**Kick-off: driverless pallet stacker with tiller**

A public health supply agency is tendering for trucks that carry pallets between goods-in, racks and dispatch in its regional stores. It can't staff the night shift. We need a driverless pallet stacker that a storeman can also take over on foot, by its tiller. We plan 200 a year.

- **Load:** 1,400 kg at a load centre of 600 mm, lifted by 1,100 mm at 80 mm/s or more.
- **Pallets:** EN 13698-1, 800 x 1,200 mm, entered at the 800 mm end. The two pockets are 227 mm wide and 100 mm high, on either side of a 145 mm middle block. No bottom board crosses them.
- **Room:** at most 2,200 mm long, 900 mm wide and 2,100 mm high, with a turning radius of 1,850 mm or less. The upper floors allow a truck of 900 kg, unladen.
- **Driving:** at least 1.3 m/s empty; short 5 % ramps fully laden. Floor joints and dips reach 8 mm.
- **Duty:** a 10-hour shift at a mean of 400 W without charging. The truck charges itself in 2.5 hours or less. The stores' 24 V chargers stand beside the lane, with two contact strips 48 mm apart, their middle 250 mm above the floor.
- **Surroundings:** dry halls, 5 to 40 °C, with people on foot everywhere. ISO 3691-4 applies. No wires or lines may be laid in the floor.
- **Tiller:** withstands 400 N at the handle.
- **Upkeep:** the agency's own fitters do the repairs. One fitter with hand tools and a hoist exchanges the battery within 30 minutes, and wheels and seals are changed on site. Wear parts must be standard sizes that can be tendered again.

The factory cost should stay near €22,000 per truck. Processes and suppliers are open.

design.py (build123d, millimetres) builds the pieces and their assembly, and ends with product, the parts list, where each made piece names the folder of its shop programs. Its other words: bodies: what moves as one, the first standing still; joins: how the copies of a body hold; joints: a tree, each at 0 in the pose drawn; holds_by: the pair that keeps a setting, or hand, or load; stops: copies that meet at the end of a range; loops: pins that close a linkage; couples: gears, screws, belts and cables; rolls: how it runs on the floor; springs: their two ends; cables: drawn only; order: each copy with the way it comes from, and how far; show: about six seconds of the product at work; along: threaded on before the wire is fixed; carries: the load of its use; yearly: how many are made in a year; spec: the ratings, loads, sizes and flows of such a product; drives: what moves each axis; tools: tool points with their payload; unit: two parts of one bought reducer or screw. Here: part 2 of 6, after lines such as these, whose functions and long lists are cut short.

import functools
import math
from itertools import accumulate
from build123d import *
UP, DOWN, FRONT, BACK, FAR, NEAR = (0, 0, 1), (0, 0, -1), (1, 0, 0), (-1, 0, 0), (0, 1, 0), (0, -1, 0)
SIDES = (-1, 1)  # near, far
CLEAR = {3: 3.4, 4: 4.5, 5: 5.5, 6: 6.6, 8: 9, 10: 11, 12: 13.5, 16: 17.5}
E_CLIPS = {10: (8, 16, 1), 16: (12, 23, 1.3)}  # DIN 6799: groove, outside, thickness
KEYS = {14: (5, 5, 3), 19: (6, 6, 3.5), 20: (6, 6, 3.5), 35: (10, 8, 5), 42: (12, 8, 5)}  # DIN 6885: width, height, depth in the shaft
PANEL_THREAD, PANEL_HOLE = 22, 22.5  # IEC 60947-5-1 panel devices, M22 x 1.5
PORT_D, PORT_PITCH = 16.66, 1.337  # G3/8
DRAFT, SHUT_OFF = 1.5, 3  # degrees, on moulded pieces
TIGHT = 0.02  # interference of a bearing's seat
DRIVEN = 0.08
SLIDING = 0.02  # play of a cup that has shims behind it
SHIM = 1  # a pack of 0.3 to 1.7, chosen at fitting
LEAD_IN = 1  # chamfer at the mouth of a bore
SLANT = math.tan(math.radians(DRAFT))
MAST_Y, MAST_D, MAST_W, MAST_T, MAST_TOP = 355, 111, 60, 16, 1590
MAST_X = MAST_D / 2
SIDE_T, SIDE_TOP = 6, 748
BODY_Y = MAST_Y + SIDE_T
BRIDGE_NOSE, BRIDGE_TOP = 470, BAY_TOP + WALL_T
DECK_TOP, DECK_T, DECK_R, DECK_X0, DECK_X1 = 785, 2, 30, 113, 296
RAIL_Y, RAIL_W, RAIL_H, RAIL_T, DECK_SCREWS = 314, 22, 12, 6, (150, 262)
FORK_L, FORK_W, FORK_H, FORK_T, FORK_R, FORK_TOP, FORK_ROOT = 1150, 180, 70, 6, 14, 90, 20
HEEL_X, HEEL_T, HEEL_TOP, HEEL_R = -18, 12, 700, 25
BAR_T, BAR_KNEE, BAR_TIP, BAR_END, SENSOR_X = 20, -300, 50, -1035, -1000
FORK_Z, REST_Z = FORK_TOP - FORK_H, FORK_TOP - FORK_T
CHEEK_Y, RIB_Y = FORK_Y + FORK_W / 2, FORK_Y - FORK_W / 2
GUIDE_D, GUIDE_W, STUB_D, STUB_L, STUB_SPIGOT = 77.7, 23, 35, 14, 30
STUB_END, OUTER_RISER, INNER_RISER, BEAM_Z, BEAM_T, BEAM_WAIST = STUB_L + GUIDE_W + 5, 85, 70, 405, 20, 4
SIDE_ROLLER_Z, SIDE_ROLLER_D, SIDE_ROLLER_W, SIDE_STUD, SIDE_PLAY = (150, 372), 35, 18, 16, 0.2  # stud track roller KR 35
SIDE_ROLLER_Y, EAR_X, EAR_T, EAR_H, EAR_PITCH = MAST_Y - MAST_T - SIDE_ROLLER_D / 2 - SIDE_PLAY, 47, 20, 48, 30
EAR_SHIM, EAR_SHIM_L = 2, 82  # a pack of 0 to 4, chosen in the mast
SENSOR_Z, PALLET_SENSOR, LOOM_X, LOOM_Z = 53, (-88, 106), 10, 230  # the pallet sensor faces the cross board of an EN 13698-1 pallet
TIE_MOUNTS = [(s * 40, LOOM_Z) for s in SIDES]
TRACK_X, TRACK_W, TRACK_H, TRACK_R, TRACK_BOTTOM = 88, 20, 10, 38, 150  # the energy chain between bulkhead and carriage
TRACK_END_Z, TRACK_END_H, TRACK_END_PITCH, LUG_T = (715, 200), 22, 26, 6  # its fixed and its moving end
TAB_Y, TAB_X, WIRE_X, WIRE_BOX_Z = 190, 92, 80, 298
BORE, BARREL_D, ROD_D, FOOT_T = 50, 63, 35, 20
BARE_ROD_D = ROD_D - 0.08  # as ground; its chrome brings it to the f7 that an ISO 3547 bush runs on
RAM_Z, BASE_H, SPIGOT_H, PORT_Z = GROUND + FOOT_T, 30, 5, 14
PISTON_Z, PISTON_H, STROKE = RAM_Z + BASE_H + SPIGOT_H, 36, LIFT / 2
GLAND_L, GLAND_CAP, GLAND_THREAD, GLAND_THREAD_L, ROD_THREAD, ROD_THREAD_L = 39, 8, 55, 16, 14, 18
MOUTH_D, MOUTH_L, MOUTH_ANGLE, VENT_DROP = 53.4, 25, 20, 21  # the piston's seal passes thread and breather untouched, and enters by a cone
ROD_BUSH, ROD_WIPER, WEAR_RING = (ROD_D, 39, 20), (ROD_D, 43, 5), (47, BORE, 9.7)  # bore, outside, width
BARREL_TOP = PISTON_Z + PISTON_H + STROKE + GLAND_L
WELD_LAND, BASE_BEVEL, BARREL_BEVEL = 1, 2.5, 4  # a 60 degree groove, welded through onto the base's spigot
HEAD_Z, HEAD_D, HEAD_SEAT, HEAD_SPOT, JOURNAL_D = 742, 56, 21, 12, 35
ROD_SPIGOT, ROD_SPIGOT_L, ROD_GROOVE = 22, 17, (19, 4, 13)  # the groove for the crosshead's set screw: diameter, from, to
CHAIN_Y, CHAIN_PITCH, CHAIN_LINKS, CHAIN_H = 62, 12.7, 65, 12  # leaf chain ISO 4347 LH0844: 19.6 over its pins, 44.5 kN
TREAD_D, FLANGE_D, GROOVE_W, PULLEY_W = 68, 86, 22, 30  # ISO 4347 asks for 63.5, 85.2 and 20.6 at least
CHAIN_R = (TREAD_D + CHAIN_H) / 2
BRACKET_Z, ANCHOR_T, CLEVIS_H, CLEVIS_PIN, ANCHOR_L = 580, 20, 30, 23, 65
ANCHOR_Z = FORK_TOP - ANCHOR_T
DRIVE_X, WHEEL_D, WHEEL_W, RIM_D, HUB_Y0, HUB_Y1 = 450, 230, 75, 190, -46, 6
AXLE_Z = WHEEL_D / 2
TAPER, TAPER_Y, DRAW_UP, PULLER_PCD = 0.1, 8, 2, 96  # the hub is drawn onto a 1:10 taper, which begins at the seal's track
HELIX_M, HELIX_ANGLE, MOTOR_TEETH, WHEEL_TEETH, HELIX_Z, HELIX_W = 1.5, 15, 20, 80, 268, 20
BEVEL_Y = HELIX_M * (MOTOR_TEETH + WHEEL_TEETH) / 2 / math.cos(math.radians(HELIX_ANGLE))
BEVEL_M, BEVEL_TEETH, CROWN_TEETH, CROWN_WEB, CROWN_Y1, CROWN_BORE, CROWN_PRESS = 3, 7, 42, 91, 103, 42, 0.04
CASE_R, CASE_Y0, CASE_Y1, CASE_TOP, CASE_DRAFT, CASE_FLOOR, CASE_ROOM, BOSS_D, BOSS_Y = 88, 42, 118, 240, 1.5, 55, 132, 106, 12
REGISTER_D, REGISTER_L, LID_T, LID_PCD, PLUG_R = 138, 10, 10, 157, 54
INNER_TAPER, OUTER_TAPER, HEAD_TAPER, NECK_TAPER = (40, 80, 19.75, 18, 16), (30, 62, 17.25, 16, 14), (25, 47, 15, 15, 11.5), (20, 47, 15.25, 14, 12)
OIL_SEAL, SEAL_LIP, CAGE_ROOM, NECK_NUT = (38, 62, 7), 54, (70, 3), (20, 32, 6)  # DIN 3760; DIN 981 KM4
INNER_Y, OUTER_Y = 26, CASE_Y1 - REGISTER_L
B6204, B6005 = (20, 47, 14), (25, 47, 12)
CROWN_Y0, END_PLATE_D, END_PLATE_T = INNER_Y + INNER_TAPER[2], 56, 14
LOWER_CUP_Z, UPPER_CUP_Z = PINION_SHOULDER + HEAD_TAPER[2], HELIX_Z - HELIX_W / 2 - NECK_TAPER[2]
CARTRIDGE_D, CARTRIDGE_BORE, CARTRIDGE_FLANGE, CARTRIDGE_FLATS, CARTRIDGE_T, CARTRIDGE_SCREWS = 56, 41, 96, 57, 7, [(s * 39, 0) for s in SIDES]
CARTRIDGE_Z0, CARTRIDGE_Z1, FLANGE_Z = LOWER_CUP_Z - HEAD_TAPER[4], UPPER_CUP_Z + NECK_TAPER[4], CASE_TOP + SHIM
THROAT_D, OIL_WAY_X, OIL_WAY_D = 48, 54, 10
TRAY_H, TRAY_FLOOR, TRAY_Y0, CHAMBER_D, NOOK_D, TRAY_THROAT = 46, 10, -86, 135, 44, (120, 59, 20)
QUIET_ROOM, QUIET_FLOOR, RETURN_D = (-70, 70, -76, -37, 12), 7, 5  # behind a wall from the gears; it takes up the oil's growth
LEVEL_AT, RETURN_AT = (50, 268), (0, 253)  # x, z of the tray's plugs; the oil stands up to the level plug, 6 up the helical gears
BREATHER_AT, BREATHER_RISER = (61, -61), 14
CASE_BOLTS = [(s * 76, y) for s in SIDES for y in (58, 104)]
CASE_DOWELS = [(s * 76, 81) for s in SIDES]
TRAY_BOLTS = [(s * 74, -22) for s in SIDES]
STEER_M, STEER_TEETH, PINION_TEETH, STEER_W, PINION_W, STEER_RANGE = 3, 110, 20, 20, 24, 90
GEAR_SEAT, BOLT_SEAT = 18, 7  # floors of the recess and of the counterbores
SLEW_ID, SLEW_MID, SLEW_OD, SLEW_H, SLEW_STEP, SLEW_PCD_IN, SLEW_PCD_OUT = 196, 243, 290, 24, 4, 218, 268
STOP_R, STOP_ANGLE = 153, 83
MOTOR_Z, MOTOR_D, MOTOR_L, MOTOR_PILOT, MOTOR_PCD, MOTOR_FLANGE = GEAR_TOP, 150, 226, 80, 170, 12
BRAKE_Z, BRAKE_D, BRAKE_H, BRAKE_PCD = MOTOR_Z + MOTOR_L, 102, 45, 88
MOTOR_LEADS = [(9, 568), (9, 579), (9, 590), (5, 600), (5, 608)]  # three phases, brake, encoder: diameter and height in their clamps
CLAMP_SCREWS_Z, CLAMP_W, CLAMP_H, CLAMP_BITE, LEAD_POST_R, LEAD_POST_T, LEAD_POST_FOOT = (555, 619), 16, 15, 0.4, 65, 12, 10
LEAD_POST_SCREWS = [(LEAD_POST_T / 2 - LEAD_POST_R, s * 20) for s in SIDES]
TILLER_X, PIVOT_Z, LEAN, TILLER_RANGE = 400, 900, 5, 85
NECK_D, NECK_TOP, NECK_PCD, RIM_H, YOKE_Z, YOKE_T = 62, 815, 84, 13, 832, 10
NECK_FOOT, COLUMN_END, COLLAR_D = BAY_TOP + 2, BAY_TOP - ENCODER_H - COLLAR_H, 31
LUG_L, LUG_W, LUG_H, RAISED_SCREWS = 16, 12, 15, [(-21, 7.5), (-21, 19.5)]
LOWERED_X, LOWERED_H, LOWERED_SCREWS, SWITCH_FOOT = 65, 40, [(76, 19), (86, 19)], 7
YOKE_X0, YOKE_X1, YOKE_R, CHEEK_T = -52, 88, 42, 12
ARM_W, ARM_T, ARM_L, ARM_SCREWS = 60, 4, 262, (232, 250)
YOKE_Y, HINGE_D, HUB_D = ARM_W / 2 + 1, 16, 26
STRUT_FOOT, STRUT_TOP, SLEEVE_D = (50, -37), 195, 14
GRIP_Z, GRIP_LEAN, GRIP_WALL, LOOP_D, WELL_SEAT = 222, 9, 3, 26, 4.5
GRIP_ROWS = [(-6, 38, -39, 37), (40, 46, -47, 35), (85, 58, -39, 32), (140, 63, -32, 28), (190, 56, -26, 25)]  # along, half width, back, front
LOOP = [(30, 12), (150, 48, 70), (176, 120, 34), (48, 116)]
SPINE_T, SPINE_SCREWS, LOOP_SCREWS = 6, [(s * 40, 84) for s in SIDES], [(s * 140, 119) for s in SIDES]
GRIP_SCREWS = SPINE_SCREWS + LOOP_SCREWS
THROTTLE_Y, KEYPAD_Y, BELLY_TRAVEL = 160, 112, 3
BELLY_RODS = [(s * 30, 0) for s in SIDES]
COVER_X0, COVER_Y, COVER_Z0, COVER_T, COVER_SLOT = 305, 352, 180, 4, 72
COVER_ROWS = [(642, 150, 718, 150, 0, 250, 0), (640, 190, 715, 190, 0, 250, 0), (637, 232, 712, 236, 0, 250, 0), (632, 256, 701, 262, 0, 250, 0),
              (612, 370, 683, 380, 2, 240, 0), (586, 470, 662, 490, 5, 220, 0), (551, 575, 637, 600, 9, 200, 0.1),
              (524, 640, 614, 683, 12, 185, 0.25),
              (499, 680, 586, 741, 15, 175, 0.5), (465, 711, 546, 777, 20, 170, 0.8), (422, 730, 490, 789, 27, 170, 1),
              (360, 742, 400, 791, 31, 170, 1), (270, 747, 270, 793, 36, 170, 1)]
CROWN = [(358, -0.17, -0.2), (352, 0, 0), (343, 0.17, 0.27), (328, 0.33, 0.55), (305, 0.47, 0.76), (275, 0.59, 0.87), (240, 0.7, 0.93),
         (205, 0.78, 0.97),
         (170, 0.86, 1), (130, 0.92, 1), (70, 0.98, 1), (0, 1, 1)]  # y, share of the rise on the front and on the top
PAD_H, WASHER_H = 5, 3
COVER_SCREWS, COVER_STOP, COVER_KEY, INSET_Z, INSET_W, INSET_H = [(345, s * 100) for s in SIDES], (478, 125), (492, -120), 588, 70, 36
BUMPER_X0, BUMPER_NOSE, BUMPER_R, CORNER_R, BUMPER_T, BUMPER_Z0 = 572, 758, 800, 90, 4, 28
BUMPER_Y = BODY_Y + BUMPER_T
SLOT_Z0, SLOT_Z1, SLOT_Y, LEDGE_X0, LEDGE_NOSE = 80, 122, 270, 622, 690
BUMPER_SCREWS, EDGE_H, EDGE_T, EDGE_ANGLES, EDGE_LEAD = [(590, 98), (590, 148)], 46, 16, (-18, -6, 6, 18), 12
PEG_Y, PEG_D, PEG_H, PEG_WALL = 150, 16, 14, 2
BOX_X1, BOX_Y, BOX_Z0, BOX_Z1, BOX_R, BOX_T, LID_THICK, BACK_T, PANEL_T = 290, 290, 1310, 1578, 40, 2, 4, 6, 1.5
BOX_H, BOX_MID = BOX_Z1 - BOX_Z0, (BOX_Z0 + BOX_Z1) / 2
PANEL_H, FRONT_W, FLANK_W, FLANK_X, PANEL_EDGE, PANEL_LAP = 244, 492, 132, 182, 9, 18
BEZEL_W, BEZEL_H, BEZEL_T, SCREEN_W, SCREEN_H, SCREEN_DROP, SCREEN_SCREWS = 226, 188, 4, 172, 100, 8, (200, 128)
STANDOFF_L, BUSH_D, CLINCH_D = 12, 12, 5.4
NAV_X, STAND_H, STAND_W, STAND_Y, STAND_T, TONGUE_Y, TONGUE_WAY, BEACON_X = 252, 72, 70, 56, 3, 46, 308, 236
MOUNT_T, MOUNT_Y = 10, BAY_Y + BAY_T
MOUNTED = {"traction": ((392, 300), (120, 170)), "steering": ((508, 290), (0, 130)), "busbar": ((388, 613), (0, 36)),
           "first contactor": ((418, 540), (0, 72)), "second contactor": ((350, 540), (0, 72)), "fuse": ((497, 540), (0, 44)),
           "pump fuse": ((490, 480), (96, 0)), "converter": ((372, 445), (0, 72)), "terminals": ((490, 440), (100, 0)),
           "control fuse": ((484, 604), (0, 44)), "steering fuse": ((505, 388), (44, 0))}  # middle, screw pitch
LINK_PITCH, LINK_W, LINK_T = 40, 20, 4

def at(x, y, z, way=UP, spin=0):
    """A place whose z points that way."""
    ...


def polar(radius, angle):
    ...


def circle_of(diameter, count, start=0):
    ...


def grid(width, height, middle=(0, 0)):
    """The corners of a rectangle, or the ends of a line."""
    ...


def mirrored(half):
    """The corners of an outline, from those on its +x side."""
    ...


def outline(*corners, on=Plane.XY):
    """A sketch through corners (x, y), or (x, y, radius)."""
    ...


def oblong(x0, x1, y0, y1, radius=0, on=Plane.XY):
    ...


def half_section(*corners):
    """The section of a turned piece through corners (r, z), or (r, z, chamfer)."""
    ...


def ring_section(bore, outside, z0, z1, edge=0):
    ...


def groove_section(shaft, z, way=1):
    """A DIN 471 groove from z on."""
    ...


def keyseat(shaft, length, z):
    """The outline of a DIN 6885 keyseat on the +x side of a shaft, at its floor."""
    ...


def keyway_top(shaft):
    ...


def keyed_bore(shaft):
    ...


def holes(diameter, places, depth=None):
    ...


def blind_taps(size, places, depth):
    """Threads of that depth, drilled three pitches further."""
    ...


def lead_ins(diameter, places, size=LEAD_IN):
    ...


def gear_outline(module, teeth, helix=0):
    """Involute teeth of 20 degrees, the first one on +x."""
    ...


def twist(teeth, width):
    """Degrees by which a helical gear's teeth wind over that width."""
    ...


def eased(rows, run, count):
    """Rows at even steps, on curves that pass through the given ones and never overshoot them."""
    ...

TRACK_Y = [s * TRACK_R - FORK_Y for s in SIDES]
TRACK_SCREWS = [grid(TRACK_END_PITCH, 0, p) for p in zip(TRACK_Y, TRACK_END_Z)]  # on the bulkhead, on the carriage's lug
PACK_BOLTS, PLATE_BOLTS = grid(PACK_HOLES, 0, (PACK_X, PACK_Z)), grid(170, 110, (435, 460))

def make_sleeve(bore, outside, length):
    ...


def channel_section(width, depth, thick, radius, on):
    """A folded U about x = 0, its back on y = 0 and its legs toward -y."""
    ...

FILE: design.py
def make_heel_plate():
    """It stands on the forks' decks, and is notched round the heels of the four bars, so that no seam ends in their radius."""
    notch_z, inner, outer = FORK_TOP + HEEL_R + 15, RIB_Y + BAR_T + 25, CHEEK_Y - BAR_T - 25
    with BuildPart() as plate:
        extrude(outline(*mirrored([(RIB_Y, ANCHOR_Z), (RIB_Y, notch_z), (inner, notch_z, 20), (inner, FORK_TOP), (outer, FORK_TOP),
                                   (outer, notch_z, 20), (CHEEK_Y, notch_z), (CHEEK_Y, HEEL_TOP, 25)])), HEEL_T)
        for z0, z1 in ((240, BEAM_Z - 70), (BEAM_Z + BEAM_T + 70, 620)):
            extrude(oblong(-70, 70, z0, z1, 35), HEEL_T, mode=Mode.SUBTRACT)
        holes(18, [PALLET_SENSOR])  # M18 x 1
        holes(4, TIE_MOUNTS)
    return plate.part


def make_carriage_beam():
    """Lies on the inner risers and carries their pull out to the upper rollers; its waist passes chains and pulleys.
    Its tongue holds the height encoder's wire, and trips the top limit switch."""
    half = [(CHEEK_Y - BAR_T, HEEL_X), (CHEEK_Y - BAR_T, INNER_RISER), (RIB_Y - 10, INNER_RISER), (RIB_Y - 10, BEAM_WAIST, 20)]
    with BuildPart() as beam:
        extrude(outline(*[(x, y, *r) for y, x, *r in mirrored(half)]), BEAM_T)
        extrude(oblong(0, TAB_X, TAB_Y - 14, TAB_Y + 14, 4), BEAM_T)
        holes(6, [(WIRE_X, TAB_Y)])
    return beam.part


def make_anchor_bar():
    with BuildPart() as bar:
        extrude(oblong(HEEL_X - MAST_X, -20, -RIB_Y, RIB_Y), ANCHOR_T)
        holes(BARREL_D + 34, [(0, 0)])
        holes(CLEAR[12], grid(0, 2 * CHAIN_Y, (-CHAIN_R, 0)))
    return bar.part


def make_sensor_plate():
    with BuildPart() as plate:
        extrude(oblong(BAR_T - FORK_W / 2, FORK_W / 2 - BAR_T, SENSOR_Z - 17, REST_Z), RAIL_T)
        holes(18, [(0, SENSOR_Z)])  # M18 x 1
    return plate.part


def make_roller_stub():
    with BuildPart() as stub:
        revolve(half_section((0, -BAR_T), (STUB_SPIGOT / 2, -BAR_T, 1), (STUB_SPIGOT / 2, 0), (23.5, 0), (23.5, STUB_L, 0.5), (STUB_D / 2, STUB_L),
                             (STUB_D / 2, STUB_END, 0.8), (0, STUB_END)), Axis.Z)
        revolve(groove_section(STUB_D, STUB_L + GUIDE_W), Axis.Z, mode=Mode.SUBTRACT)
    return stub.part


def make_roller_ear():
    """Is screwed to the outer bar over its shims, and holds a side roller, whose axis is the origin."""
    foot = CHEEK_Y + EAR_SHIM - SIDE_ROLLER_Y
    with BuildPart() as ear:
        extrude(outline((foot, -EAR_H / 2), (0, -EAR_H / 2, 20), (16, -12, 10), (16, 12, 10), (0, EAR_H / 2, 20), (foot, EAR_H / 2)), EAR_T)
        holes(SIDE_STUD, [(0, 0)])
        blind_taps(8, [at(foot, s * EAR_PITCH / 2, EAR_T / 2, BACK) for s in SIDES], 18)
    return ear.part


def make_ear_shim():
    """With the ear's screws slack, it is drawn out toward the forks by its tail. Drawn in x and z, about the ear's middle."""
    with BuildPart() as shim:
        with BuildSketch():
            add(oblong(EAR_T / 2 - EAR_SHIM_L, EAR_T / 2, -EAR_H / 2, EAR_H / 2, 2))
            with Locations(*grid(0, EAR_PITCH, (EAR_T / 2, 0))):
                SlotCenterToCenter(EAR_T, CLEAR[8], mode=Mode.SUBTRACT)
        extrude(amount=EAR_SHIM)
        holes(10, [(EAR_T - EAR_SHIM_L, 0)])
    return shim.part


LUG_FACE = 2 * TRACK_X - MAST_D


def make_chain_lug():
    """Welded to the side of the near inner riser; holds the energy chain's moving end. Drawn in y and z."""
    (low, high), root, tip = (TRACK_END_Z[1] + s * 15 for s in SIDES), -RIB_Y - BAR_T, TRACK_Y[1] - 22
    with BuildPart() as lug:
        extrude(outline((root, low), (root, high), (tip, high, 4), (tip, low, 4)), LUG_T)
        holes(4, TRACK_SCREWS[1])
    return lug.part


PORT_FLAT, PORT_FLAT_H, PORT_L, RISER_X = 28, 27, 12, 14


def make_ram_base():
    top = BASE_H + SPIGOT_H
    with BuildPart() as base:
        revolve(half_section((0, 0), (BARREL_D / 2, 0, 1), (BARREL_D / 2, BASE_H - BASE_BEVEL), (BORE / 2 + WELD_LAND, BASE_H),
                             (BORE / 2 - 0.05, BASE_H), (BORE / 2 - 0.05, top, 1), (0, top)), Axis.Z)
        extrude(oblong(PORT_FLAT, BARREL_D, -BARREL_D, BARREL_D), PORT_FLAT_H, mode=Mode.SUBTRACT)
        blind_taps(8, [at(0, 0, 0, DOWN)], 18)
        holes(PORT_D, [at(PORT_FLAT, 0, PORT_Z, FRONT)], PORT_L)
        holes(15.3, [at(PORT_FLAT, 0, PORT_Z, FRONT)], PORT_L + 4)
        holes(36, [(0, 0, top)], 2)
        holes(6, [(RISER_X, 0, top)], top - PORT_Z)
    return base.part


def make_ram_barrel():
    length, cone = BARREL_TOP - RAM_Z - BASE_H, (MOUTH_D - BORE) / 2 / math.tan(math.radians(MOUTH_ANGLE))
    with BuildPart() as barrel:
        revolve(half_section((BORE / 2, 0), (BORE / 2 + WELD_LAND, 0), (BARREL_D / 2, BARREL_BEVEL), (BARREL_D / 2, length), (GLAND_THREAD / 2, length),
                             (GLAND_THREAD / 2, length - GLAND_THREAD_L - 1), (MOUTH_D / 2, length - GLAND_THREAD_L - 1),
                             (MOUTH_D / 2, length - MOUTH_L), (BORE / 2, length - MOUTH_L - cone)), Axis.Z)
        holes(5, [at(BARREL_D / 2, 0, length - VENT_DROP, FRONT)], BARREL_D / 2)  # for the breather
    return barrel.part


WIPER_Z = GLAND_CAP - ROD_WIPER[2]


def make_ram_gland():
    """z = 0 is the barrel's end. Its nose centres it in the honed bore; the rod touches only bush and wiper."""
    nose, clear, neck, floor = BORE / 2 - 0.03, ROD_D / 2 + 1, MOUTH_D / 2 - 0.4, WIPER_Z - ROD_BUSH[2]
    with BuildPart() as gland:
        revolve(half_section((clear, -GLAND_L), (nose, -GLAND_L, 1), (nose, -GLAND_THREAD_L), (GLAND_THREAD / 2, -GLAND_THREAD_L, 1),
                             (GLAND_THREAD / 2, -4), (neck, -4), (neck, 0), (BARREL_D / 2, 0), (BARREL_D / 2, GLAND_CAP, 1),
                             (ROD_WIPER[1] / 2, GLAND_CAP, 0.5), (ROD_WIPER[1] / 2, WIPER_Z), (ROD_BUSH[1] / 2, WIPER_Z, 0.5),
                             (ROD_BUSH[1] / 2, floor), (clear, floor)), Axis.Z)
        holes(4, [(0, s * 26.5, GLAND_CAP) for s in SIDES], 5)  # for a pin spanner
        holes(3, [at(nose, 0, -VENT_DROP, FRONT)], nose)  # lets the air over the piston out to the breather
    return gland.part


WEAR_GROOVE, SEAL_GROOVE = (WEAR_RING[0], 4, 14), (40, 20, 28)  # diameter, from, to


def make_piston():
    with BuildPart() as piston:
        revolve(ring_section(0, BORE - 0.4, 0, PISTON_H, 0.8), Axis.Z)
        for floor, *span in (WEAR_GROOVE, SEAL_GROOVE):
            revolve(ring_section(floor, BORE + 2, *span), Axis.Z, mode=Mode.SUBTRACT)
        holes(ROD_THREAD, [(0, 0, PISTON_H)], ROD_THREAD_L + 3)  # M14 x 1.5
        holes(ROD_THREAD - 1.5, [(0, 0, PISTON_H)], ROD_THREAD_L + 7)
    return piston.part


ROD_L = HEAD_Z - HEAD_SEAT - PISTON_Z - PISTON_H


def make_ram_rod():
    spigot, (groove, low, high) = ROD_SPIGOT / 2 - 0.03, ROD_GROOVE
    with BuildPart() as rod:
        revolve(half_section((0, -ROD_THREAD_L), (ROD_THREAD / 2, -ROD_THREAD_L, 1.2), (ROD_THREAD / 2, -4), (ROD_THREAD / 2 - 1.2, -4),
                             (ROD_THREAD / 2 - 1.2, 0), (BARE_ROD_D / 2, 0), (BARE_ROD_D / 2, ROD_L - 4), (ROD_D / 2 - 1.5, ROD_L), (spigot, ROD_L),
                             (spigot, ROD_L + ROD_SPIGOT_L, 1), (0, ROD_L + ROD_SPIGOT_L)), Axis.Z)
        revolve(ring_section(groove, ROD_D, ROD_L + low, ROD_L + high), Axis.Z, mode=Mode.SUBTRACT)
    return rod.part


SHOULDER, HEAD_SCREW_DROP = CHAIN_Y - PULLEY_W / 2 - 0.5, HEAD_SEAT - (ROD_GROOVE[1] + ROD_GROOVE[2]) / 2


def make_crosshead():
    """Its axis is z; the rod enters from -y. Its upper half, which is in tension, has no hole."""
    end, under, side = SHOULDER + PULLEY_W + 6, [at(0, -HEAD_D / 2, 0, NEAR)], [at(-HEAD_D / 2, -HEAD_SCREW_DROP, 0, BACK)]
    with BuildPart() as head:
        revolve(half_section((0, -end), (JOURNAL_D / 2 - 0.02, -end, 1), (JOURNAL_D / 2 - 0.02, -SHOULDER), (HEAD_D / 2, -SHOULDER, 1),
                             (HEAD_D / 2, SHOULDER, 1), (JOURNAL_D / 2 - 0.02, SHOULDER), (JOURNAL_D / 2 - 0.02, end, 1), (0, end)), Axis.Z)
        for s in SIDES:
            revolve(groove_section(JOURNAL_D, s * (SHOULDER + PULLEY_W + 1), s), Axis.Z, mode=Mode.SUBTRACT)
        extrude(oblong(-HEAD_D, HEAD_D, -HEAD_D, -HEAD_SEAT), SHOULDER, both=True, mode=Mode.SUBTRACT)
        holes(ROD_SPIGOT, under, HEAD_D / 2 - HEAD_SEAT + ROD_SPIGOT_L + 1)
        lead_ins(ROD_SPIGOT, [at(0, -HEAD_SEAT, 0, NEAR)])
        holes(HEAD_SPOT, side, HEAD_D / 2 - HEAD_SEAT)
        holes(8, side, HEAD_D / 2)
    return head.part


def make_chain_pulley():
    with BuildPart() as pulley:
        revolve(ring_section(JOURNAL_D + 4, FLANGE_D, -PULLEY_W / 2, PULLEY_W / 2, 0.6), Axis.Z)
        revolve(ring_section(TREAD_D, FLANGE_D + 2, -GROOVE_W / 2, GROOVE_W / 2), Axis.Z, mode=Mode.SUBTRACT)
    return pulley.part


# ---------------------------------------------------------------- drive unit

def case_blank(stock=0):
    """The gear case as cast, about the wheel's centre, with that stock on the cover's face, and always 5 on its top."""
    top, r = CASE_TOP - AXLE_Z + 5, CASE_R + 2
    with BuildPart() as blank:
        with BuildSketch(Plane.XZ.offset(-CASE_Y0)):
            with BuildLine():
                ThreePointArc((-r, 0), (0, -r), (r, 0))
                Polyline((r, 0), (r, top), (-r, top), (-r, 0))
            make_face()
        extrude(amount=CASE_Y0 - CASE_Y1 - stock, taper=CASE_DRAFT)
        with Locations(at(0, CASE_Y0, 0, NEAR)):
            Cone(BOSS_D / 2, BOSS_D / 2 - 1.5, CASE_Y0 - BOSS_Y, align=(Align.CENTER, Align.CENTER, Align.MIN))
        fillet([e for e in blank.edges().filter_by(GeomType.CIRCLE) if abs(e.center().Y - CASE_Y0) < 0.01 and e.radius < CASE_R - 10], 4)
        room = outline((0, CASE_FLOOR), (CASE_ROOM / 2 - 2.5, CASE_FLOOR, 4), (CASE_ROOM / 2, CASE_Y1), (CASE_ROOM / 2 + 0.2, CASE_Y1 + 5),
                       (0, CASE_Y1 + 5))
        revolve(room, Axis.Y, mode=Mode.SUBTRACT)
    return blank.part


LID_SCREWS, DRAIN_AT = circle_of(LID_PCD, 6), (PLUG_R, 0)
CUP_SEAT, CUP_FLOOR, REGISTER_DEPTH = INNER_TAPER[1] + SLIDING, INNER_Y - SHIM, REGISTER_L + 1
CARTRIDGE_DEPTH, THROAT_DEPTH, OIL_WAY_DEPTH = CASE_TOP - CARTRIDGE_Z0 + 1.5, 75, 105


def make_gear_case():
    """The shaft seal goes in from the wheel's side, so that it is changed with only the wheel off."""
    top = CASE_TOP - AXLE_Z
    with BuildPart() as case:
        add(case_blank())
        split(bisect_by=Plane.XY.offset(top), keep=Keep.BOTTOM)
        face, boss_face, neck = [at(0, CASE_Y1, 0, FAR)], [at(0, BOSS_Y, 0, NEAR)], [(0, BEVEL_Y, top)]
        holes(REGISTER_D, face, REGISTER_DEPTH)
        holes(CUP_SEAT, face, CASE_Y1 - CUP_FLOOR)
        holes(CAGE_ROOM[0], face, CASE_Y1 - CUP_FLOOR + CAGE_ROOM[1])
        holes(SEAL_LIP, face, CASE_Y1)
        holes(OIL_SEAL[1], boss_face, OIL_SEAL[2])
        lead_ins(OIL_SEAL[1], boss_face)
        for bore, y in ((REGISTER_D, CASE_Y1), (CUP_SEAT, CASE_FLOOR)):
            lead_ins(bore, [at(0, y, 0, FAR)])
        blind_taps(6, [at(x, CASE_Y1, z, FAR) for x, z in LID_SCREWS], 12)
        holes(CARTRIDGE_D, neck, CARTRIDGE_DEPTH)
        lead_ins(CARTRIDGE_D, neck)
        holes(THROAT_D, neck, THROAT_DEPTH)
        holes(OIL_WAY_D, [(OIL_WAY_X, BEVEL_Y, top)], OIL_WAY_DEPTH)
        blind_taps(8, [(x, BEVEL_Y, top) for x, _ in CARTRIDGE_SCREWS], 20)
        blind_taps(10, [(*p, top) for p in CASE_BOLTS], 20)
        holes(8, [(*p, top) for p in CASE_DOWELS], 14)
    return case.part


def make_case_cover():
    """z = 0 bears on the case."""
    seat, cup = OUTER_TAPER[2] + SHIM - REGISTER_L, (OUTER_TAPER[1] + SLIDING) / 2
    with BuildPart() as cover:
        revolve(half_section((0, seat + 3), (25, seat + 3), (25, seat), (cup, seat), (cup, -REGISTER_L, 0.6), (REGISTER_D / 2 - 0.08, -REGISTER_L, 1),
                             (REGISTER_D / 2 - 0.08, 0),
                             (CASE_R - 1, 0), (CASE_R - 1, LID_T, 1), (41, LID_T), (41, 17, 2), (0, 17)), Axis.Z)
        revolve(ring_section(REGISTER_D - 4.8, REGISTER_D + 2, -7, -3), Axis.Z, mode=Mode.SUBTRACT)
        holes(CLEAR[6], LID_SCREWS)
        holes(10, [DRAIN_AT])
    return cover.part


HUB_KEY, CROWN_KEY, HUB_BORE = (40, (HUB_Y0 + HUB_Y1) / 2), (50, (CROWN_Y0 + CROWN_Y1) / 2), 35  # length, middle; the taper's mean size
SHAFT_TIP, CROWN_STEP, WHEEL_TAP = HUB_Y0 + DRAW_UP, CROWN_Y0 + 1, 30
PULLER_HOLES = grid(0, PULLER_PCD)


def taper_radius(y):
    return (OIL_SEAL[0] - TAPER * (TAPER_Y - y)) / 2


# It steps up from taper to seal track, bearing seat and crown seat, so that nothing is pressed over a finished face.
SHAFT_STEPS = [(taper_radius(SHAFT_TIP), SHAFT_TIP), *((d / 2, y) for d, *span in (
    (OIL_SEAL[0], TAPER_Y, INNER_Y - 2), (INNER_TAPER[0] + TIGHT, INNER_Y + 1, CROWN_STEP), (CROWN_BORE + CROWN_PRESS, CROWN_STEP + 2, CROWN_Y1)) for y in span)]


def make_wheel_shaft():
    journal = (OUTER_TAPER[0] + TIGHT) / 2
    with BuildPart() as shaft:
        revolve(half_section((0, SHAFT_TIP), (*SHAFT_STEPS[0], 1), *SHAFT_STEPS[1:], (25, CROWN_Y1), (25, OUTER_Y - 1, 0.5), (19, OUTER_Y - 1),
                             (19, OUTER_Y), (journal, OUTER_Y), (journal, OUTER_Y + OUTER_TAPER[2], 1), (0, OUTER_Y + OUTER_TAPER[2])), Axis.Z)
        extrude(keyseat(HUB_BORE, *HUB_KEY), 8, mode=Mode.SUBTRACT)
        extrude(keyseat(CROWN_BORE, *CROWN_KEY), 8, mode=Mode.SUBTRACT)
        blind_taps(16, [at(0, 0, SHAFT_TIP, DOWN)], WHEEL_TAP)
    return shaft.part


def make_pinion_cartridge():
    """z as in the truck. Each cup is pressed in against the shoulder between them."""
    r, cup, waist, flange = CARTRIDGE_D / 2 - 0.01, (HEAD_TAPER[1] - TIGHT) / 2, CARTRIDGE_BORE / 2, CARTRIDGE_FLANGE / 2
    with BuildPart() as cartridge:
        revolve(half_section((cup, CARTRIDGE_Z0, 0.5), (r, CARTRIDGE_Z0, 1), (r, FLANGE_Z), (flange, FLANGE_Z), (flange, FLANGE_Z + CARTRIDGE_T),
                             (r, FLANGE_Z + CARTRIDGE_T), (r, CARTRIDGE_Z1, 0.5), (cup, CARTRIDGE_Z1, 0.5), (cup, UPPER_CUP_Z), (waist, UPPER_CUP_Z),
                             (waist, LOWER_CUP_Z), (cup, LOWER_CUP_Z)), Axis.Z)
        extrude(oblong(-CARTRIDGE_D, CARTRIDGE_D, -CARTRIDGE_FLATS / 2, CARTRIDGE_FLATS / 2), CARTRIDGE_Z1, mode=Mode.INTERSECT)
        holes(CLEAR[8], [(*p, CARTRIDGE_Z1) for p in CARTRIDGE_SCREWS])
    return cartridge.part


def make_cartridge_shim():
    """One lies under each ear of the cartridge; their thickness sets the pinion's depth."""
    with BuildPart() as shim:
        with BuildSketch() as plan:
            Circle(CARTRIDGE_FLANGE / 2)
            Circle(CARTRIDGE_D / 2 + 1, mode=Mode.SUBTRACT)
            add(oblong(0, CARTRIDGE_FLANGE, -22, 22), mode=Mode.INTERSECT)
            fillet([v for v in plan.vertices() if abs(v.Y) > 1], 2)
        extrude(amount=SHIM)
        holes(CLEAR[8], CARTRIDGE_SCREWS[1:])
    return shim.part


def make_wheel_hub():
    """Two threads in its web take a puller."""
    w, rim, dish = WHEEL_W / 2, (RIM_D + DRIVEN) / 2, RIM_D / 2 - 12
    with BuildPart() as hub:
        revolve(half_section((taper_radius(HUB_Y0), HUB_Y0), (34, HUB_Y0, 1), (34, -w), (rim, -w, 1), (rim, w, 1), (dish, w, 1), (dish, HUB_Y1),
                             (taper_radius(HUB_Y1), HUB_Y1, 0.5)), Axis.Z)
        extrude(oblong(0, keyway_top(HUB_BORE), -KEYS[HUB_BORE][0] / 2, KEYS[HUB_BORE][0] / 2), WHEEL_W, both=True, mode=Mode.SUBTRACT)
        blind_taps(10, [at(*p, -w, DOWN) for p in PULLER_HOLES], 20)
    return hub.part


def make_wheel_washer():
    return make_sleeve(CLEAR[16], END_PLATE_D, END_PLATE_T)


def make_pinion_washer():
    return make_sleeve(CLEAR[6], 28, 3)


TRAY_PLUGS = [at(x, TRAY_Y0, z - CASE_TOP, NEAR) for x, z in (LEVEL_AT, RETURN_AT)]
RETURN_L = -TRAY_Y0 - NOOK_D / 2 + 2


def tray_throat():
    length, width, radius = TRAY_THROAT
    return oblong(-length / 2, length / 2, BEVEL_Y - width / 2, BEVEL_Y + width / 2, radius)


def make_gear_tray():
    """Its throat is open to the case: both stages and their bearings run in one bath of oil.
    Air reaches the quiet room over its wall, through the motor's pilot; oil runs back by a small hole under the pinion's teeth."""
    with BuildPart() as tray:
        with BuildSketch() as plan:
            add(oblong(-CASE_R, CASE_R, TRAY_Y0, CASE_Y1, 10))
            with Locations((0, BEVEL_Y)):
                Circle(CHAMBER_D / 2 + 8)
            fillet([v for v in plan.vertices() if abs(v.Y - CASE_Y1) < 0.01 and abs(v.X) < CHAMBER_D / 2], 12)
        extrude(amount=TRAY_H)
        holes(CHAMBER_D, [(0, BEVEL_Y, TRAY_H)], TRAY_H - TRAY_FLOOR)
        holes(NOOK_D, [(0, 0, TRAY_H)], TRAY_H - TRAY_FLOOR)
        extrude(tray_throat(), TRAY_FLOOR, mode=Mode.SUBTRACT)
        extrude(oblong(*QUIET_ROOM, on=Plane.XY.offset(QUIET_FLOOR)), TRAY_H, mode=Mode.SUBTRACT)
        holes(CLEAR[10], CASE_BOLTS)
        holes(8, CASE_DOWELS)
        blind_taps(10, [(*p, TRAY_H) for p in TRAY_BOLTS], 24)
        holes(10, TRAY_PLUGS, QUIET_ROOM[2] - TRAY_Y0 + 2)
        holes(RETURN_D, TRAY_PLUGS[1:], RETURN_L)
    return tray.part


def make_helical_gear(teeth, width, bore, hand):
    with BuildPart() as gear:
        add(Solid.extrude_linear_with_rotation(gear_outline(HELIX_M, teeth, HELIX_ANGLE), (0, 0, 0), (0, 0, width), hand * twist(teeth, width)))
        extrude(keyed_bore(bore), width + 1, both=True, mode=Mode.SUBTRACT)
    return gear.part


def make_helical_wheel():
    return make_helical_gear(WHEEL_TEETH, HELIX_W, NECK_TAPER[0], -1)


def make_motor_pinion():
    return make_helical_gear(MOTOR_TEETH, PINION_W, 14, 1)


RING_SCREWS, MOTOR_SCREWS, GEAR_CLAMPS = circle_of(SLEW_PCD_IN, 8, 22.5), circle_of(MOTOR_PCD, 4), circle_of(284, 4, 45)


def make_steering_gear():
    with BuildPart() as gear:
        extrude(gear_outline(STEER_M, STEER_TEETH), STEER_W, dir=UP)
        holes(SLEW_MID - 0.1, [(0, 0, STEER_W)], STEER_W - GEAR_SEAT)
        holes(CLEAR[8], GEAR_CLAMPS)
        holes(MOTOR_PILOT, [(0, 0)])
        lead_ins(SLEW_MID - 0.1, [(0, 0, STEER_W)], LEAD_IN / 2)
        lead_ins(MOTOR_PILOT, [(0, 0, GEAR_SEAT)])
        holes(8, [*RING_SCREWS, *MOTOR_SCREWS, *CASE_DOWELS, BREATHER_AT])
        holes(CLEAR[10], CASE_BOLTS + TRAY_BOLTS)
        holes(18, [(*p, STEER_W) for p in CASE_BOLTS + TRAY_BOLTS], STEER_W - BOLT_SEAT)
        holes(10, [(-STOP_R, 0)])
    return gear.part


def make_steering_pinion():
    with BuildPart() as pinion:
        extrude(gear_outline(STEER_M, PINION_TEETH), PINION_W, dir=UP)
        extrude(keyed_bore(19), PINION_W, mode=Mode.SUBTRACT)
    return pinion.part


def make_lead_post():
    """Stands on the motor and carries the clamp at the turning end of the leads' loop. Drawn in y and z."""
    foot, half = BRAKE_Z + LEAD_POST_FOOT, LEAD_POST_SCREWS[1][1] + 7
    with BuildPart() as post:
        extrude(outline(*mirrored([(half, BRAKE_Z), (half, foot), (CLAMP_W / 2, foot, 4), (CLAMP_W / 2, CLAMP_SCREWS_Z[1] + 7)])), LEAD_POST_T)
        holes(5, [(0, z) for z in CLAMP_SCREWS_Z])
        holes(CLEAR[5], [at(y, foot, LEAD_POST_T / 2, FAR) for _, y in LEAD_POST_SCREWS], LEAD_POST_FOOT)
    return post.part


def make_lead_clamp():
    """Its grooves are shallower than the leads, which it presses on the face at x = 0. Drawn in x and z."""
    with BuildPart() as clamp:
        with BuildSketch():
            add(oblong(0, CLAMP_H, CLAMP_SCREWS_Z[0] - 7, CLAMP_SCREWS_Z[1] + 7))
            for d, z in MOTOR_LEADS:
                with Locations((-CLAMP_BITE, z)):
                    SlotOverall(2 * d, d, mode=Mode.SUBTRACT)
        extrude(amount=CLAMP_W)
        holes(CLEAR[5], [at(CLAMP_H, z, CLAMP_W / 2, FRONT) for z in CLAMP_SCREWS_Z])
    return clamp.part


# ---------------------------------------------------------------- tiller

def make_column_housing():
    """z = 0 bears on the bridge. The half rim on top stops the yoke's lug."""
    foot, top, r = NECK_FOOT - BRIDGE_TOP, NECK_TOP - BRIDGE_TOP, (B6005[1] - TIGHT) / 2
    with BuildPart() as housing:
        revolve(half_section((r, foot, 0.5), (NECK_D / 2, foot, 1), (NECK_D / 2, 0), (50, 0), (50, 10, 1), (NECK_D / 2, 10),
                             (NECK_D / 2, top + RIM_H), (r, top + RIM_H, 0.5),
                             (r, top - B6005[2]), (20.5, top - B6005[2]), (20.5, foot + B6005[2]), (r, foot + B6005[2])), Axis.Z)
        extrude(oblong(-LUG_W / 2, NECK_D, -NECK_D, NECK_D, on=Plane.XY.offset(top)), RIM_H, mode=Mode.SUBTRACT)
        holes(CLEAR[6], circle_of(NECK_PCD, 4, 45))
    return housing.part


def make_tiller_column():
    """z = 0 bears on the upper bearing."""
    top, end = YOKE_Z + YOKE_T - NECK_TOP, COLUMN_END - NECK_TOP
    with BuildPart() as column:
        revolve(half_section((6, end, 1), (B6005[0] / 2, end, 1), (B6005[0] / 2, 0), (COLLAR_D / 2, 0), (COLLAR_D / 2, top), (6, top, 1)), Axis.Z)
        revolve(groove_section(B6005[0], NECK_FOOT - NECK_TOP, -1), Axis.Z, mode=Mode.SUBTRACT)
    return column.part


def make_yoke_base():
    with BuildPart() as base:
        extrude(oblong(YOKE_X0 - 6, YOKE_X1 + 6, -YOKE_Y - CHEEK_T - 6, YOKE_Y + CHEEK_T + 6, 14), YOKE_T)
        holes(COLLAR_D + 0.3, [(0, 0)])
        holes(3, RAISED_SCREWS + LOWERED_SCREWS)
    return base.part


def make_stop_lug():
    with BuildPart() as lug:
        extrude(oblong(-LUG_L / 2, LUG_L / 2, -LUG_W / 2, LUG_W / 2), LUG_H)
    return lug.part


def make_yoke_cheek():
    """About the hinge."""
    foot = YOKE_Z + YOKE_T - PIVOT_Z
    with BuildPart() as cheek:
        extrude(outline((YOKE_X0, foot), (YOKE_X1, foot), (22, YOKE_R + 2, 36), (-42, YOKE_R + 2, 36)), CHEEK_T)
        holes(HINGE_D, [(0, 0)])
        holes(10, [STRUT_FOOT])
    return cheek.part


def make_tiller_arm():
    """A channel along z from the hinge, open toward +x. Its heel stands on the yoke."""
    w, bend = ARM_W / 2, 2 * ARM_T
    heel = -(PIVOT_Z - YOKE_Z - YOKE_T + (w - bend) * math.sin(math.radians(LEAN))) / math.cos(math.radians(LEAN))
    with BuildPart() as arm:
        extrude(channel_section(ARM_W, ARM_W, ARM_T, ARM_T, Plane((-w, 0, heel), x_dir=FAR, z_dir=UP)), ARM_L - heel)
        extrude(outline((bend - w, heel), (w, heel), (w, -20), (bend - w + 12, heel + 12 * math.tan(math.radians(LEAN))), on=Plane.XZ), ARM_W,
                both=True, mode=Mode.SUBTRACT)
        holes(HUB_D + 0.3, [at(0, 0, 0, FAR)])
        holes(10.3, [at(0, 0, STRUT_TOP, FAR)])
        holes(4, [at(-w, 0, z, BACK) for z in ARM_SCREWS], ARM_T)
    return arm.part


def make_arm_hub():
    return make_sleeve(HINGE_D + 2, HUB_D, 2 * YOKE_Y - 0.8)


def make_pin(diameter, grip):
    """A pin with a DIN 6799 groove outside each end of its grip, about its middle."""
    bottom, _, thick = E_CLIPS[diameter]
    with BuildPart() as pin:
        revolve(ring_section(0, diameter - 0.04, -grip / 2 - 4, grip / 2 + 4, 0.5), Axis.Z)
        for s in SIDES:
            revolve(ring_section(bottom, diameter + 2, s * grip / 2, s * (grip / 2 + thick + 0.1)), Axis.Z, mode=Mode.SUBTRACT)
    return pin.part


def make_hinge_pin():
    return make_pin(HINGE_D, 2 * (YOKE_Y + CHEEK_T) + 0.4)


def make_lower_strut_pin():
    return make_pin(10, 2 * (YOKE_Y + CHEEK_T) + 0.4)


def make_upper_strut_pin():
    return make_pin(10, ARM_W + 0.6)


def make_stop_sleeve():
    return make_sleeve(10.2, SLEEVE_D, YOKE_Y - 5.5)


def make_strut_sleeve():
    return make_sleeve(10.2, SLEEVE_D, ARM_W / 2 - ARM_T - 5.5)

GRIP_ON_ARM = Location(Plane((2, 0, GRIP_Z), x_dir=FAR, z_dir=(math.cos(math.radians(GRIP_LEAN)), 0, -math.sin(math.radians(GRIP_LEAN)))))
GRIP_TOP = GRIP_ROWS[-1][0]
GRIP_FEET = [GRIP_ON_ARM.inverse() * at(-ARM_W / 2 - GRIP_WALL, 0, z, BACK) for z in ARM_SCREWS]
KEYPAD_Z, THROTTLE_SEAT, THROTTLE_SCREWS = -30, 13, grid(58, 0, (0, THROTTLE_Y - 10))


def make_tiller_spine():
    """Welded between the arm's flanges; both halves of the head clamp it."""
    inside, (x, y) = ARM_W / 2 - ARM_T, SPINE_SCREWS[1]
    with BuildPart() as spine:
        extrude(outline(*mirrored([(inside, 0), (inside, 46, 20), (x + 8, y - 10, 8), (x + 8, y + 10, 8)])), SPINE_T)
        holes(3.9, SPINE_SCREWS)
    return spine.part


def boss(x, y, z, bore, outside, way):
    """A drafted boss from z to beyond the wall."""
    with BuildPart() as cone:
        revolve(half_section((bore / 2, 0), (outside / 2, 0), (outside / 2 + 25 * SLANT, 50), (max(0, bore / 2 - 25 * SLANT), 50)), Axis.Z)
    return at(x, y, z, way) * cone.part


def notch(half_width, floor, on):
    """A drafted notch that opens toward y = 0 and past it."""
    return outline(*mirrored([(half_width, floor), (half_width + (abs(floor) + 10) * SLANT, -math.copysign(10, floor))]), on=on)


@functools.cache
def grip_form(side, wall=0):
    """The back (-1) or front (1) half of the tiller's head, that far under its skin: x across, y along, z toward the front."""
    sections = []
    for (y, half, *depths), end in zip(GRIP_ROWS, (1, 0, 0, 0, -1)):
        w, z = half - wall, depths[side > 0] - side * wall
        plane = Plane((0, y + end * wall, 0), x_dir=FRONT, z_dir=(0, -1, side * end * math.tan(math.radians(SHUT_OFF))))
        sections.append(outline(*mirrored([(w + 16 * SLANT, -16 * side), (w - abs(z) * SLANT, z, 14 - wall)]), on=plane))
    with BuildPart() as form:
        loft(sections)
        for s in SIDES:
            with BuildLine() as path:
                FilletPolyline(*[(s * c[0], c[1]) for c in LOOP], radius=[c[2] for c in LOOP[1:-1]])
            with BuildSketch(Plane(path.line @ 0, x_dir=(0, 0, -side), z_dir=path.line % 0)):
                Circle(LOOP_D / 2 - wall)
            sweep(path=path.line)
        if side < 0:  # wells for the screws, and the keypad's recess
            add([boss(x, y, 1 if wall else -WELL_SEAT, 0, 7.6 + 1.6 * wall, DOWN) for x, y in GRIP_SCREWS], mode=Mode.SUBTRACT)
            extrude(oblong(-27 - wall, 27 + wall, KEYPAD_Y - 17 - wall, KEYPAD_Y + 17 + wall, 3 + wall, on=Plane.XY.offset(KEYPAD_Z + wall)), -20,
                    taper=-DRAFT, mode=Mode.SUBTRACT)
            with BuildPart(mode=Mode.SUBTRACT):
                extrude(oblong(-6 - wall, 6 + wall, GRIP_FEET[0].position.Y - 6 - wall, GRIP_FEET[1].position.Y + 6 + wall, 5 + wall,
                               on=Plane.XY.offset(-25)), -30, taper=-DRAFT)
                split(bisect_by=Plane(GRIP_FEET[0]).offset(-wall))
        elif wall:
            add([boss(x, y, z, 2.8, 7, UP) for places, z in ((LOOP_SCREWS, -1), (SPINE_SCREWS, SPINE_T), (THROTTLE_SCREWS, THROTTLE_SEAT)) for x,
                 y in places], mode=Mode.SUBTRACT)
    return form.part


def make_tiller_head_half(side):
    arm = Plane(GRIP_ON_ARM.inverse() * at(0, 0, GRIP_Z - 20, UP, -90))
    with BuildPart() as half:
        add(grip_form(side))
        add(grip_form(side, GRIP_WALL), mode=Mode.SUBTRACT)
        split(bisect_by=Plane.XY, keep=Keep.TOP if side > 0 else Keep.BOTTOM)
        extrude(notch(ARM_W / 2 + 0.3, side * ARM_W / 2 + 0.5 * (side > 0), arm), 26, mode=Mode.SUBTRACT)
        for x, _ in BELLY_RODS:
            extrude(notch(8.2, side * 8.2, Plane.XZ.offset(-GRIP_TOP - 1).shift_origin((x, GRIP_TOP + 1, 0))), GRIP_WALL + 2, mode=Mode.SUBTRACT)
        holes(9, [at(0, THROTTLE_Y, 0, FRONT)])
        if side < 0:
            holes(10, [(0, KEYPAD_Y)])
            holes(3.9, GRIP_SCREWS)
            holes(5, [(0, (p * Pos(0, 0, -GRIP_WALL / 2)).position.Y) for p in GRIP_FEET])
    return half.part


def make_tiller_head_back():
    return make_tiller_head_half(-1)


def make_tiller_head_front():
    return make_tiller_head_half(1)


SQUARE, SQUARE_L, SOCKET_FLOOR, BUTTON_SOCKET = 5.6, 8, 3, 7  # wings and button sit on squares, each under a sunk screw


def tapered_square(size, z):
    with BuildPart() as square:
        extrude(oblong(-size / 2, size / 2, -size / 2, size / 2, on=Plane.XY.offset(z)), SQUARE_L, taper=DRAFT / 2)
    return square.part


def screw_wells(z, places):
    return [boss(x, y, z + SQUARE_L + SOCKET_FLOOR, 0, 6.5, UP) for x, y in places]


def make_socketed(form, void, z, places):
    with BuildPart() as knob:
        add(form)
        add(void - [boss(x, y, z, 0, 11, UP) for x, y in places], mode=Mode.SUBTRACT)
        add([Pos(*p) * tapered_square(SQUARE + 0.1, z) for p in places], mode=Mode.SUBTRACT)
        holes(CLEAR[3], places)
    return knob.part


def wing_form(wall=0):
    with BuildPart() as form:
        for z, long, short in ((0, 30, 13), (18, 27.5, 12), (36 - wall, 23, 10.5)):
            with BuildSketch(Plane.XY.offset(z)):
                Ellipse(long - wall, short - wall)
        loft()
        add(screw_wells(0, [(0, 0)]), mode=Mode.SUBTRACT)
    return form.part


def make_throttle_wing():
    return make_socketed(wing_form(), wing_form(2.5), 0, [(0, 0)])


def button_form(rows=((0, 55, 27, 14), (14, 51, 24.5, 14), (26, 40, 17, 12), (31, 24, 8, 6))):
    """Rows: height, half length, half width, corner."""
    with BuildPart() as form:
        loft([oblong(-w, w, -d, d, r, on=Plane.XY.offset(z)) for z, w, d, r in rows])
        add(screw_wells(BUTTON_SOCKET, BELLY_RODS), mode=Mode.SUBTRACT)
    return form.part


def make_belly_button():
    """It rides on the switch's two rods; its rim lands on the head before their travel ends."""
    void = button_form(((0, 52, 24, 11), (13.5, 48, 21.5, 11), (24, 38, 15.5, 10), (28, 24, 8.5, 6)))
    return make_socketed(button_form(), void, BUTTON_SOCKET, BELLY_RODS)


# ---------------------------------------------------------------- covers and bumper

@functools.cache
def cover_skin():
    """The cover's outer face, drawn on past its trim lines."""
    up = [0, *accumulate(math.dist(a[2:4], b[2:4]) for a, b in zip(COVER_ROWS, COVER_ROWS[1:]))]
    across = eased(CROWN, [0, *accumulate(math.hypot(a[0] - b[0], 80 * (a[1] - b[1])) for a, b in zip(CROWN, CROWN[1:]))], 20)
    net = []
    for x0, z0, x1, z1, step, half, flat in eased(COVER_ROWS, up, 44):
        rise, row = Vector(x1 - x0, 0, z1 - z0), []
        for y, front, top in across:
            t = min(max((half + 55 - y) / 75, 0), 1)
            row.append(Vector(x0, y, z0) + rise * (front + (top - front) * flat) + rise.normalized() * step * t * t * (3 - 2 * t))
        net.append(row + [Vector(p.X, -p.Y, p.Z) for p in row[-2::-1]])
    return Face.make_surface_from_array_of_points(net, tol=0.4, min_deg=3, max_deg=3)


@functools.cache
def on_cover(start, way):
    """The place where a line meets the cover, z pointing out of it."""
    point, normal = cover_skin().find_intersection_points(Axis(start, way))[0]
    return at(*point, tuple(normal))


def on_cover_top(x, y):
    return on_cover((x, y, 0), UP)


def cover_sheet():
    return Solid.thicken(cover_skin(), -COVER_T)


def make_drive_cover():
    with BuildPart() as cover:
        add(cover_sheet())
        extrude(oblong(COVER_X0, BUMPER_NOSE, -COVER_Y, COVER_Y, on=Plane.XY.offset(COVER_Z0 + 2)), PIVOT_Z, mode=Mode.INTERSECT)
        with BuildSketch(Plane.XY.offset(DECK_TOP)):
            with Locations((TILLER_X - 75, 0)):
                SlotCenterToCenter(150, COVER_SLOT)
        extrude(amount=100, mode=Mode.SUBTRACT)
        holes(CLEAR[6], [(*p, PIVOT_Z) for p in COVER_SCREWS], 100)
        holes(PANEL_HOLE, [p * Pos(0, 0, 5) for p in (on_cover_top(*COVER_STOP), on_cover_top(*COVER_KEY), on_cover((0, 0, INSET_Z), FRONT))], 15)
    return cover.part


def post_height():
    return round(on_cover_top(*COVER_SCREWS[0]).position.Z - COVER_T - BRIDGE_TOP - PAD_H + 0.4, 1)


def make_cover_post():
    with BuildPart() as post:
        revolve(ring_section(0, 20, 0, post_height(), 0.6), Axis.Z)
        blind_taps(6, [(0, 0, post_height()), at(0, 0, 0, DOWN)], 16)
    return post.part


def make_battery_deck():
    with BuildPart() as deck:
        extrude(channel_section(2 * BODY_Y, DECK_TOP - SIDE_TOP - 1, DECK_T, DECK_R, Plane.YZ.offset(DECK_X0)), DECK_X1 - DECK_X0)
        holes(CLEAR[6], [(x, s * RAIL_Y) for x in DECK_SCREWS for s in SIDES])
    return deck.part


def bumper_plan(grow, start=BUMPER_X0):
    """The bumper's outline, that much larger all round."""
    middle = Vector(BUMPER_NOSE - BUMPER_R, 0)
    angle = math.degrees(math.asin((BUMPER_Y - CORNER_R) / (BUMPER_R - CORNER_R)))
    with BuildSketch() as plan:
        with BuildLine():
            ThreePointArc(*(middle + Vector(*polar(BUMPER_R + grow, s * angle)) for s in (-1, 0, 1)))
            for s in SIDES:
                corner = middle + Vector(*polar(BUMPER_R - CORNER_R, s * angle))
                arc = ThreePointArc(*(corner + Vector(*polar(CORNER_R + grow, s * a)) for a in (angle, 60, 90)))
                Line(arc @ 1, (start, s * (BUMPER_Y + grow)))
            Line(*((start, s * (BUMPER_Y + grow)) for s in SIDES))
        make_face()
    return plan.sketch


def on_bumper(angle, grow):
    x, y = polar(BUMPER_R + grow, angle)
    return at(BUMPER_NOSE - BUMPER_R + x, y, BUMPER_Z0 + EDGE_H / 2, (*polar(-1, angle), 0))


def make_bumper_band():
    spread = math.degrees(math.asin(SLOT_Y / BUMPER_R))
    with BuildPart() as band:
        extrude(bumper_plan(0), COVER_Z0 - BUMPER_Z0, dir=UP)
        extrude(bumper_plan(-BUMPER_T), COVER_Z0 - BUMPER_Z0, dir=UP, mode=Mode.SUBTRACT)
        middle = BUMPER_NOSE - BUMPER_R
        wedge = outline((middle, 0), *((middle + x, y) for x, y in (polar(2 * BUMPER_R, s * spread) for s in SIDES)),
                        on=Plane.XY.offset(SLOT_Z0 - BUMPER_Z0))
        extrude(wedge, SLOT_Z1 - SLOT_Z0, mode=Mode.SUBTRACT)
        holes(CLEAR[10], [at(x, 0, z - BUMPER_Z0, FAR) for x, z in BUMPER_SCREWS])
        holes(CLEAR[5], [Pos(0, 0, -BUMPER_Z0) * on_bumper(a, -10) for a in (*EDGE_ANGLES, EDGE_LEAD)], 15)
    return band.part


def make_bumper_ledge():
    with BuildPart() as ledge:
        with BuildSketch():
            add(bumper_plan(-BUMPER_T))
            add(oblong(LEDGE_X0, BUMPER_NOSE, -BUMPER_Y, BUMPER_Y), mode=Mode.INTERSECT)
            with Locations((LEDGE_NOSE - BUMPER_R, 0)):
                Circle(BUMPER_R, mode=Mode.SUBTRACT)
        extrude(amount=BUMPER_T, dir=UP)
    return ledge.part


def make_cover_peg():
    """The cover's lower edge leans on its rubber cap."""
    with BuildPart() as peg:
        revolve(ring_section(0, PEG_D, 0, PEG_H), Axis.Z)
    return peg.part


def mounted_screws(name):
    middle, pitch = MOUNTED[name]
    return grid(*pitch, middle)


def make_controller_plate():
    with BuildPart() as plate:
        extrude(outline((315, 205, 6), (550, 205, 6), (550, 560, 20), (490, 640, 10), (315, 640, 6)), MOUNT_T)
        holes(6, PLATE_BOLTS)
        holes(5, [p for name in MOUNTED for p in mounted_screws(name)])
    return plate.part


def make_link_bar():
    """Joins the main fuse to the first contactor, and that to the second."""
    with BuildPart() as bar:
        with BuildSketch():
            SlotCenterToCenter(LINK_PITCH, LINK_W)
        extrude(amount=LINK_T)
        holes(CLEAR[8], grid(LINK_PITCH, 0))
    return bar.part


# ---------------------------------------------------------------- screen box and sensor head

FRONT_SCREWS = grid(FRONT_W - 2 * PANEL_EDGE, PANEL_H - 2 * PANEL_EDGE)
FLANK_SCREWS = grid(FLANK_W - 2 * PANEL_EDGE, PANEL_H - 2 * PANEL_EDGE)
BEZEL_SCREWS = grid(*SCREEN_SCREWS, (0, -SCREEN_DROP))


def make_box_wrap():
    """x as in the truck; z = 0 is the box's middle."""
    with BuildPart() as wrap:
        extrude(channel_section(2 * BOX_Y, BOX_X1 - MAST_D, BOX_T, BOX_R - BOX_T, Plane((BOX_X1, 0, 0), x_dir=NEAR, z_dir=UP)), BOX_H / 2, both=True)
        with BuildSketch(Plane.YZ.offset(BOX_X1)):
            RectangleRounded(FRONT_W - 2 * PANEL_LAP, PANEL_H - 2 * PANEL_EDGE - 4, 14)
        extrude(amount=-BOX_T, mode=Mode.SUBTRACT)
        with BuildSketch(Plane.XZ):
            with Locations((FLANK_X, 0)):
                RectangleRounded(FLANK_W - 2 * PANEL_LAP, PANEL_H - 2 * PANEL_EDGE - 4, 14)
        extrude(amount=BOX_Y, both=True, mode=Mode.SUBTRACT)
        holes(CLINCH_D, [at(BOX_X1, y, z, FRONT) for y, z in FRONT_SCREWS], BOX_T)
        holes(CLINCH_D, [at(FLANK_X + x, 0, z, FAR) for x, z in FLANK_SCREWS])
    return wrap.part


def box_plan():
    x, y, r = BOX_X1 - BOX_T, BOX_Y - BOX_T, BOX_R - BOX_T
    return outline((MAST_D, -y), (x, -y, r), (x, y, r), (MAST_D, y))


def make_box_floor():
    with BuildPart() as floor:
        extrude(box_plan(), LID_THICK)
        with BuildSketch():
            with Locations((200, 0)), GridLocations(0, 16, 1, 16):  # vents
                SlotOverall(90, 5)
        extrude(amount=LID_THICK, mode=Mode.SUBTRACT)
    return floor.part


STAND_SCREWS = grid(40, 2 * STAND_Y + 26, (NAV_X - 22, 0))
NAV_SCREWS = grid(40, 60, (NAV_X - 22, 0))
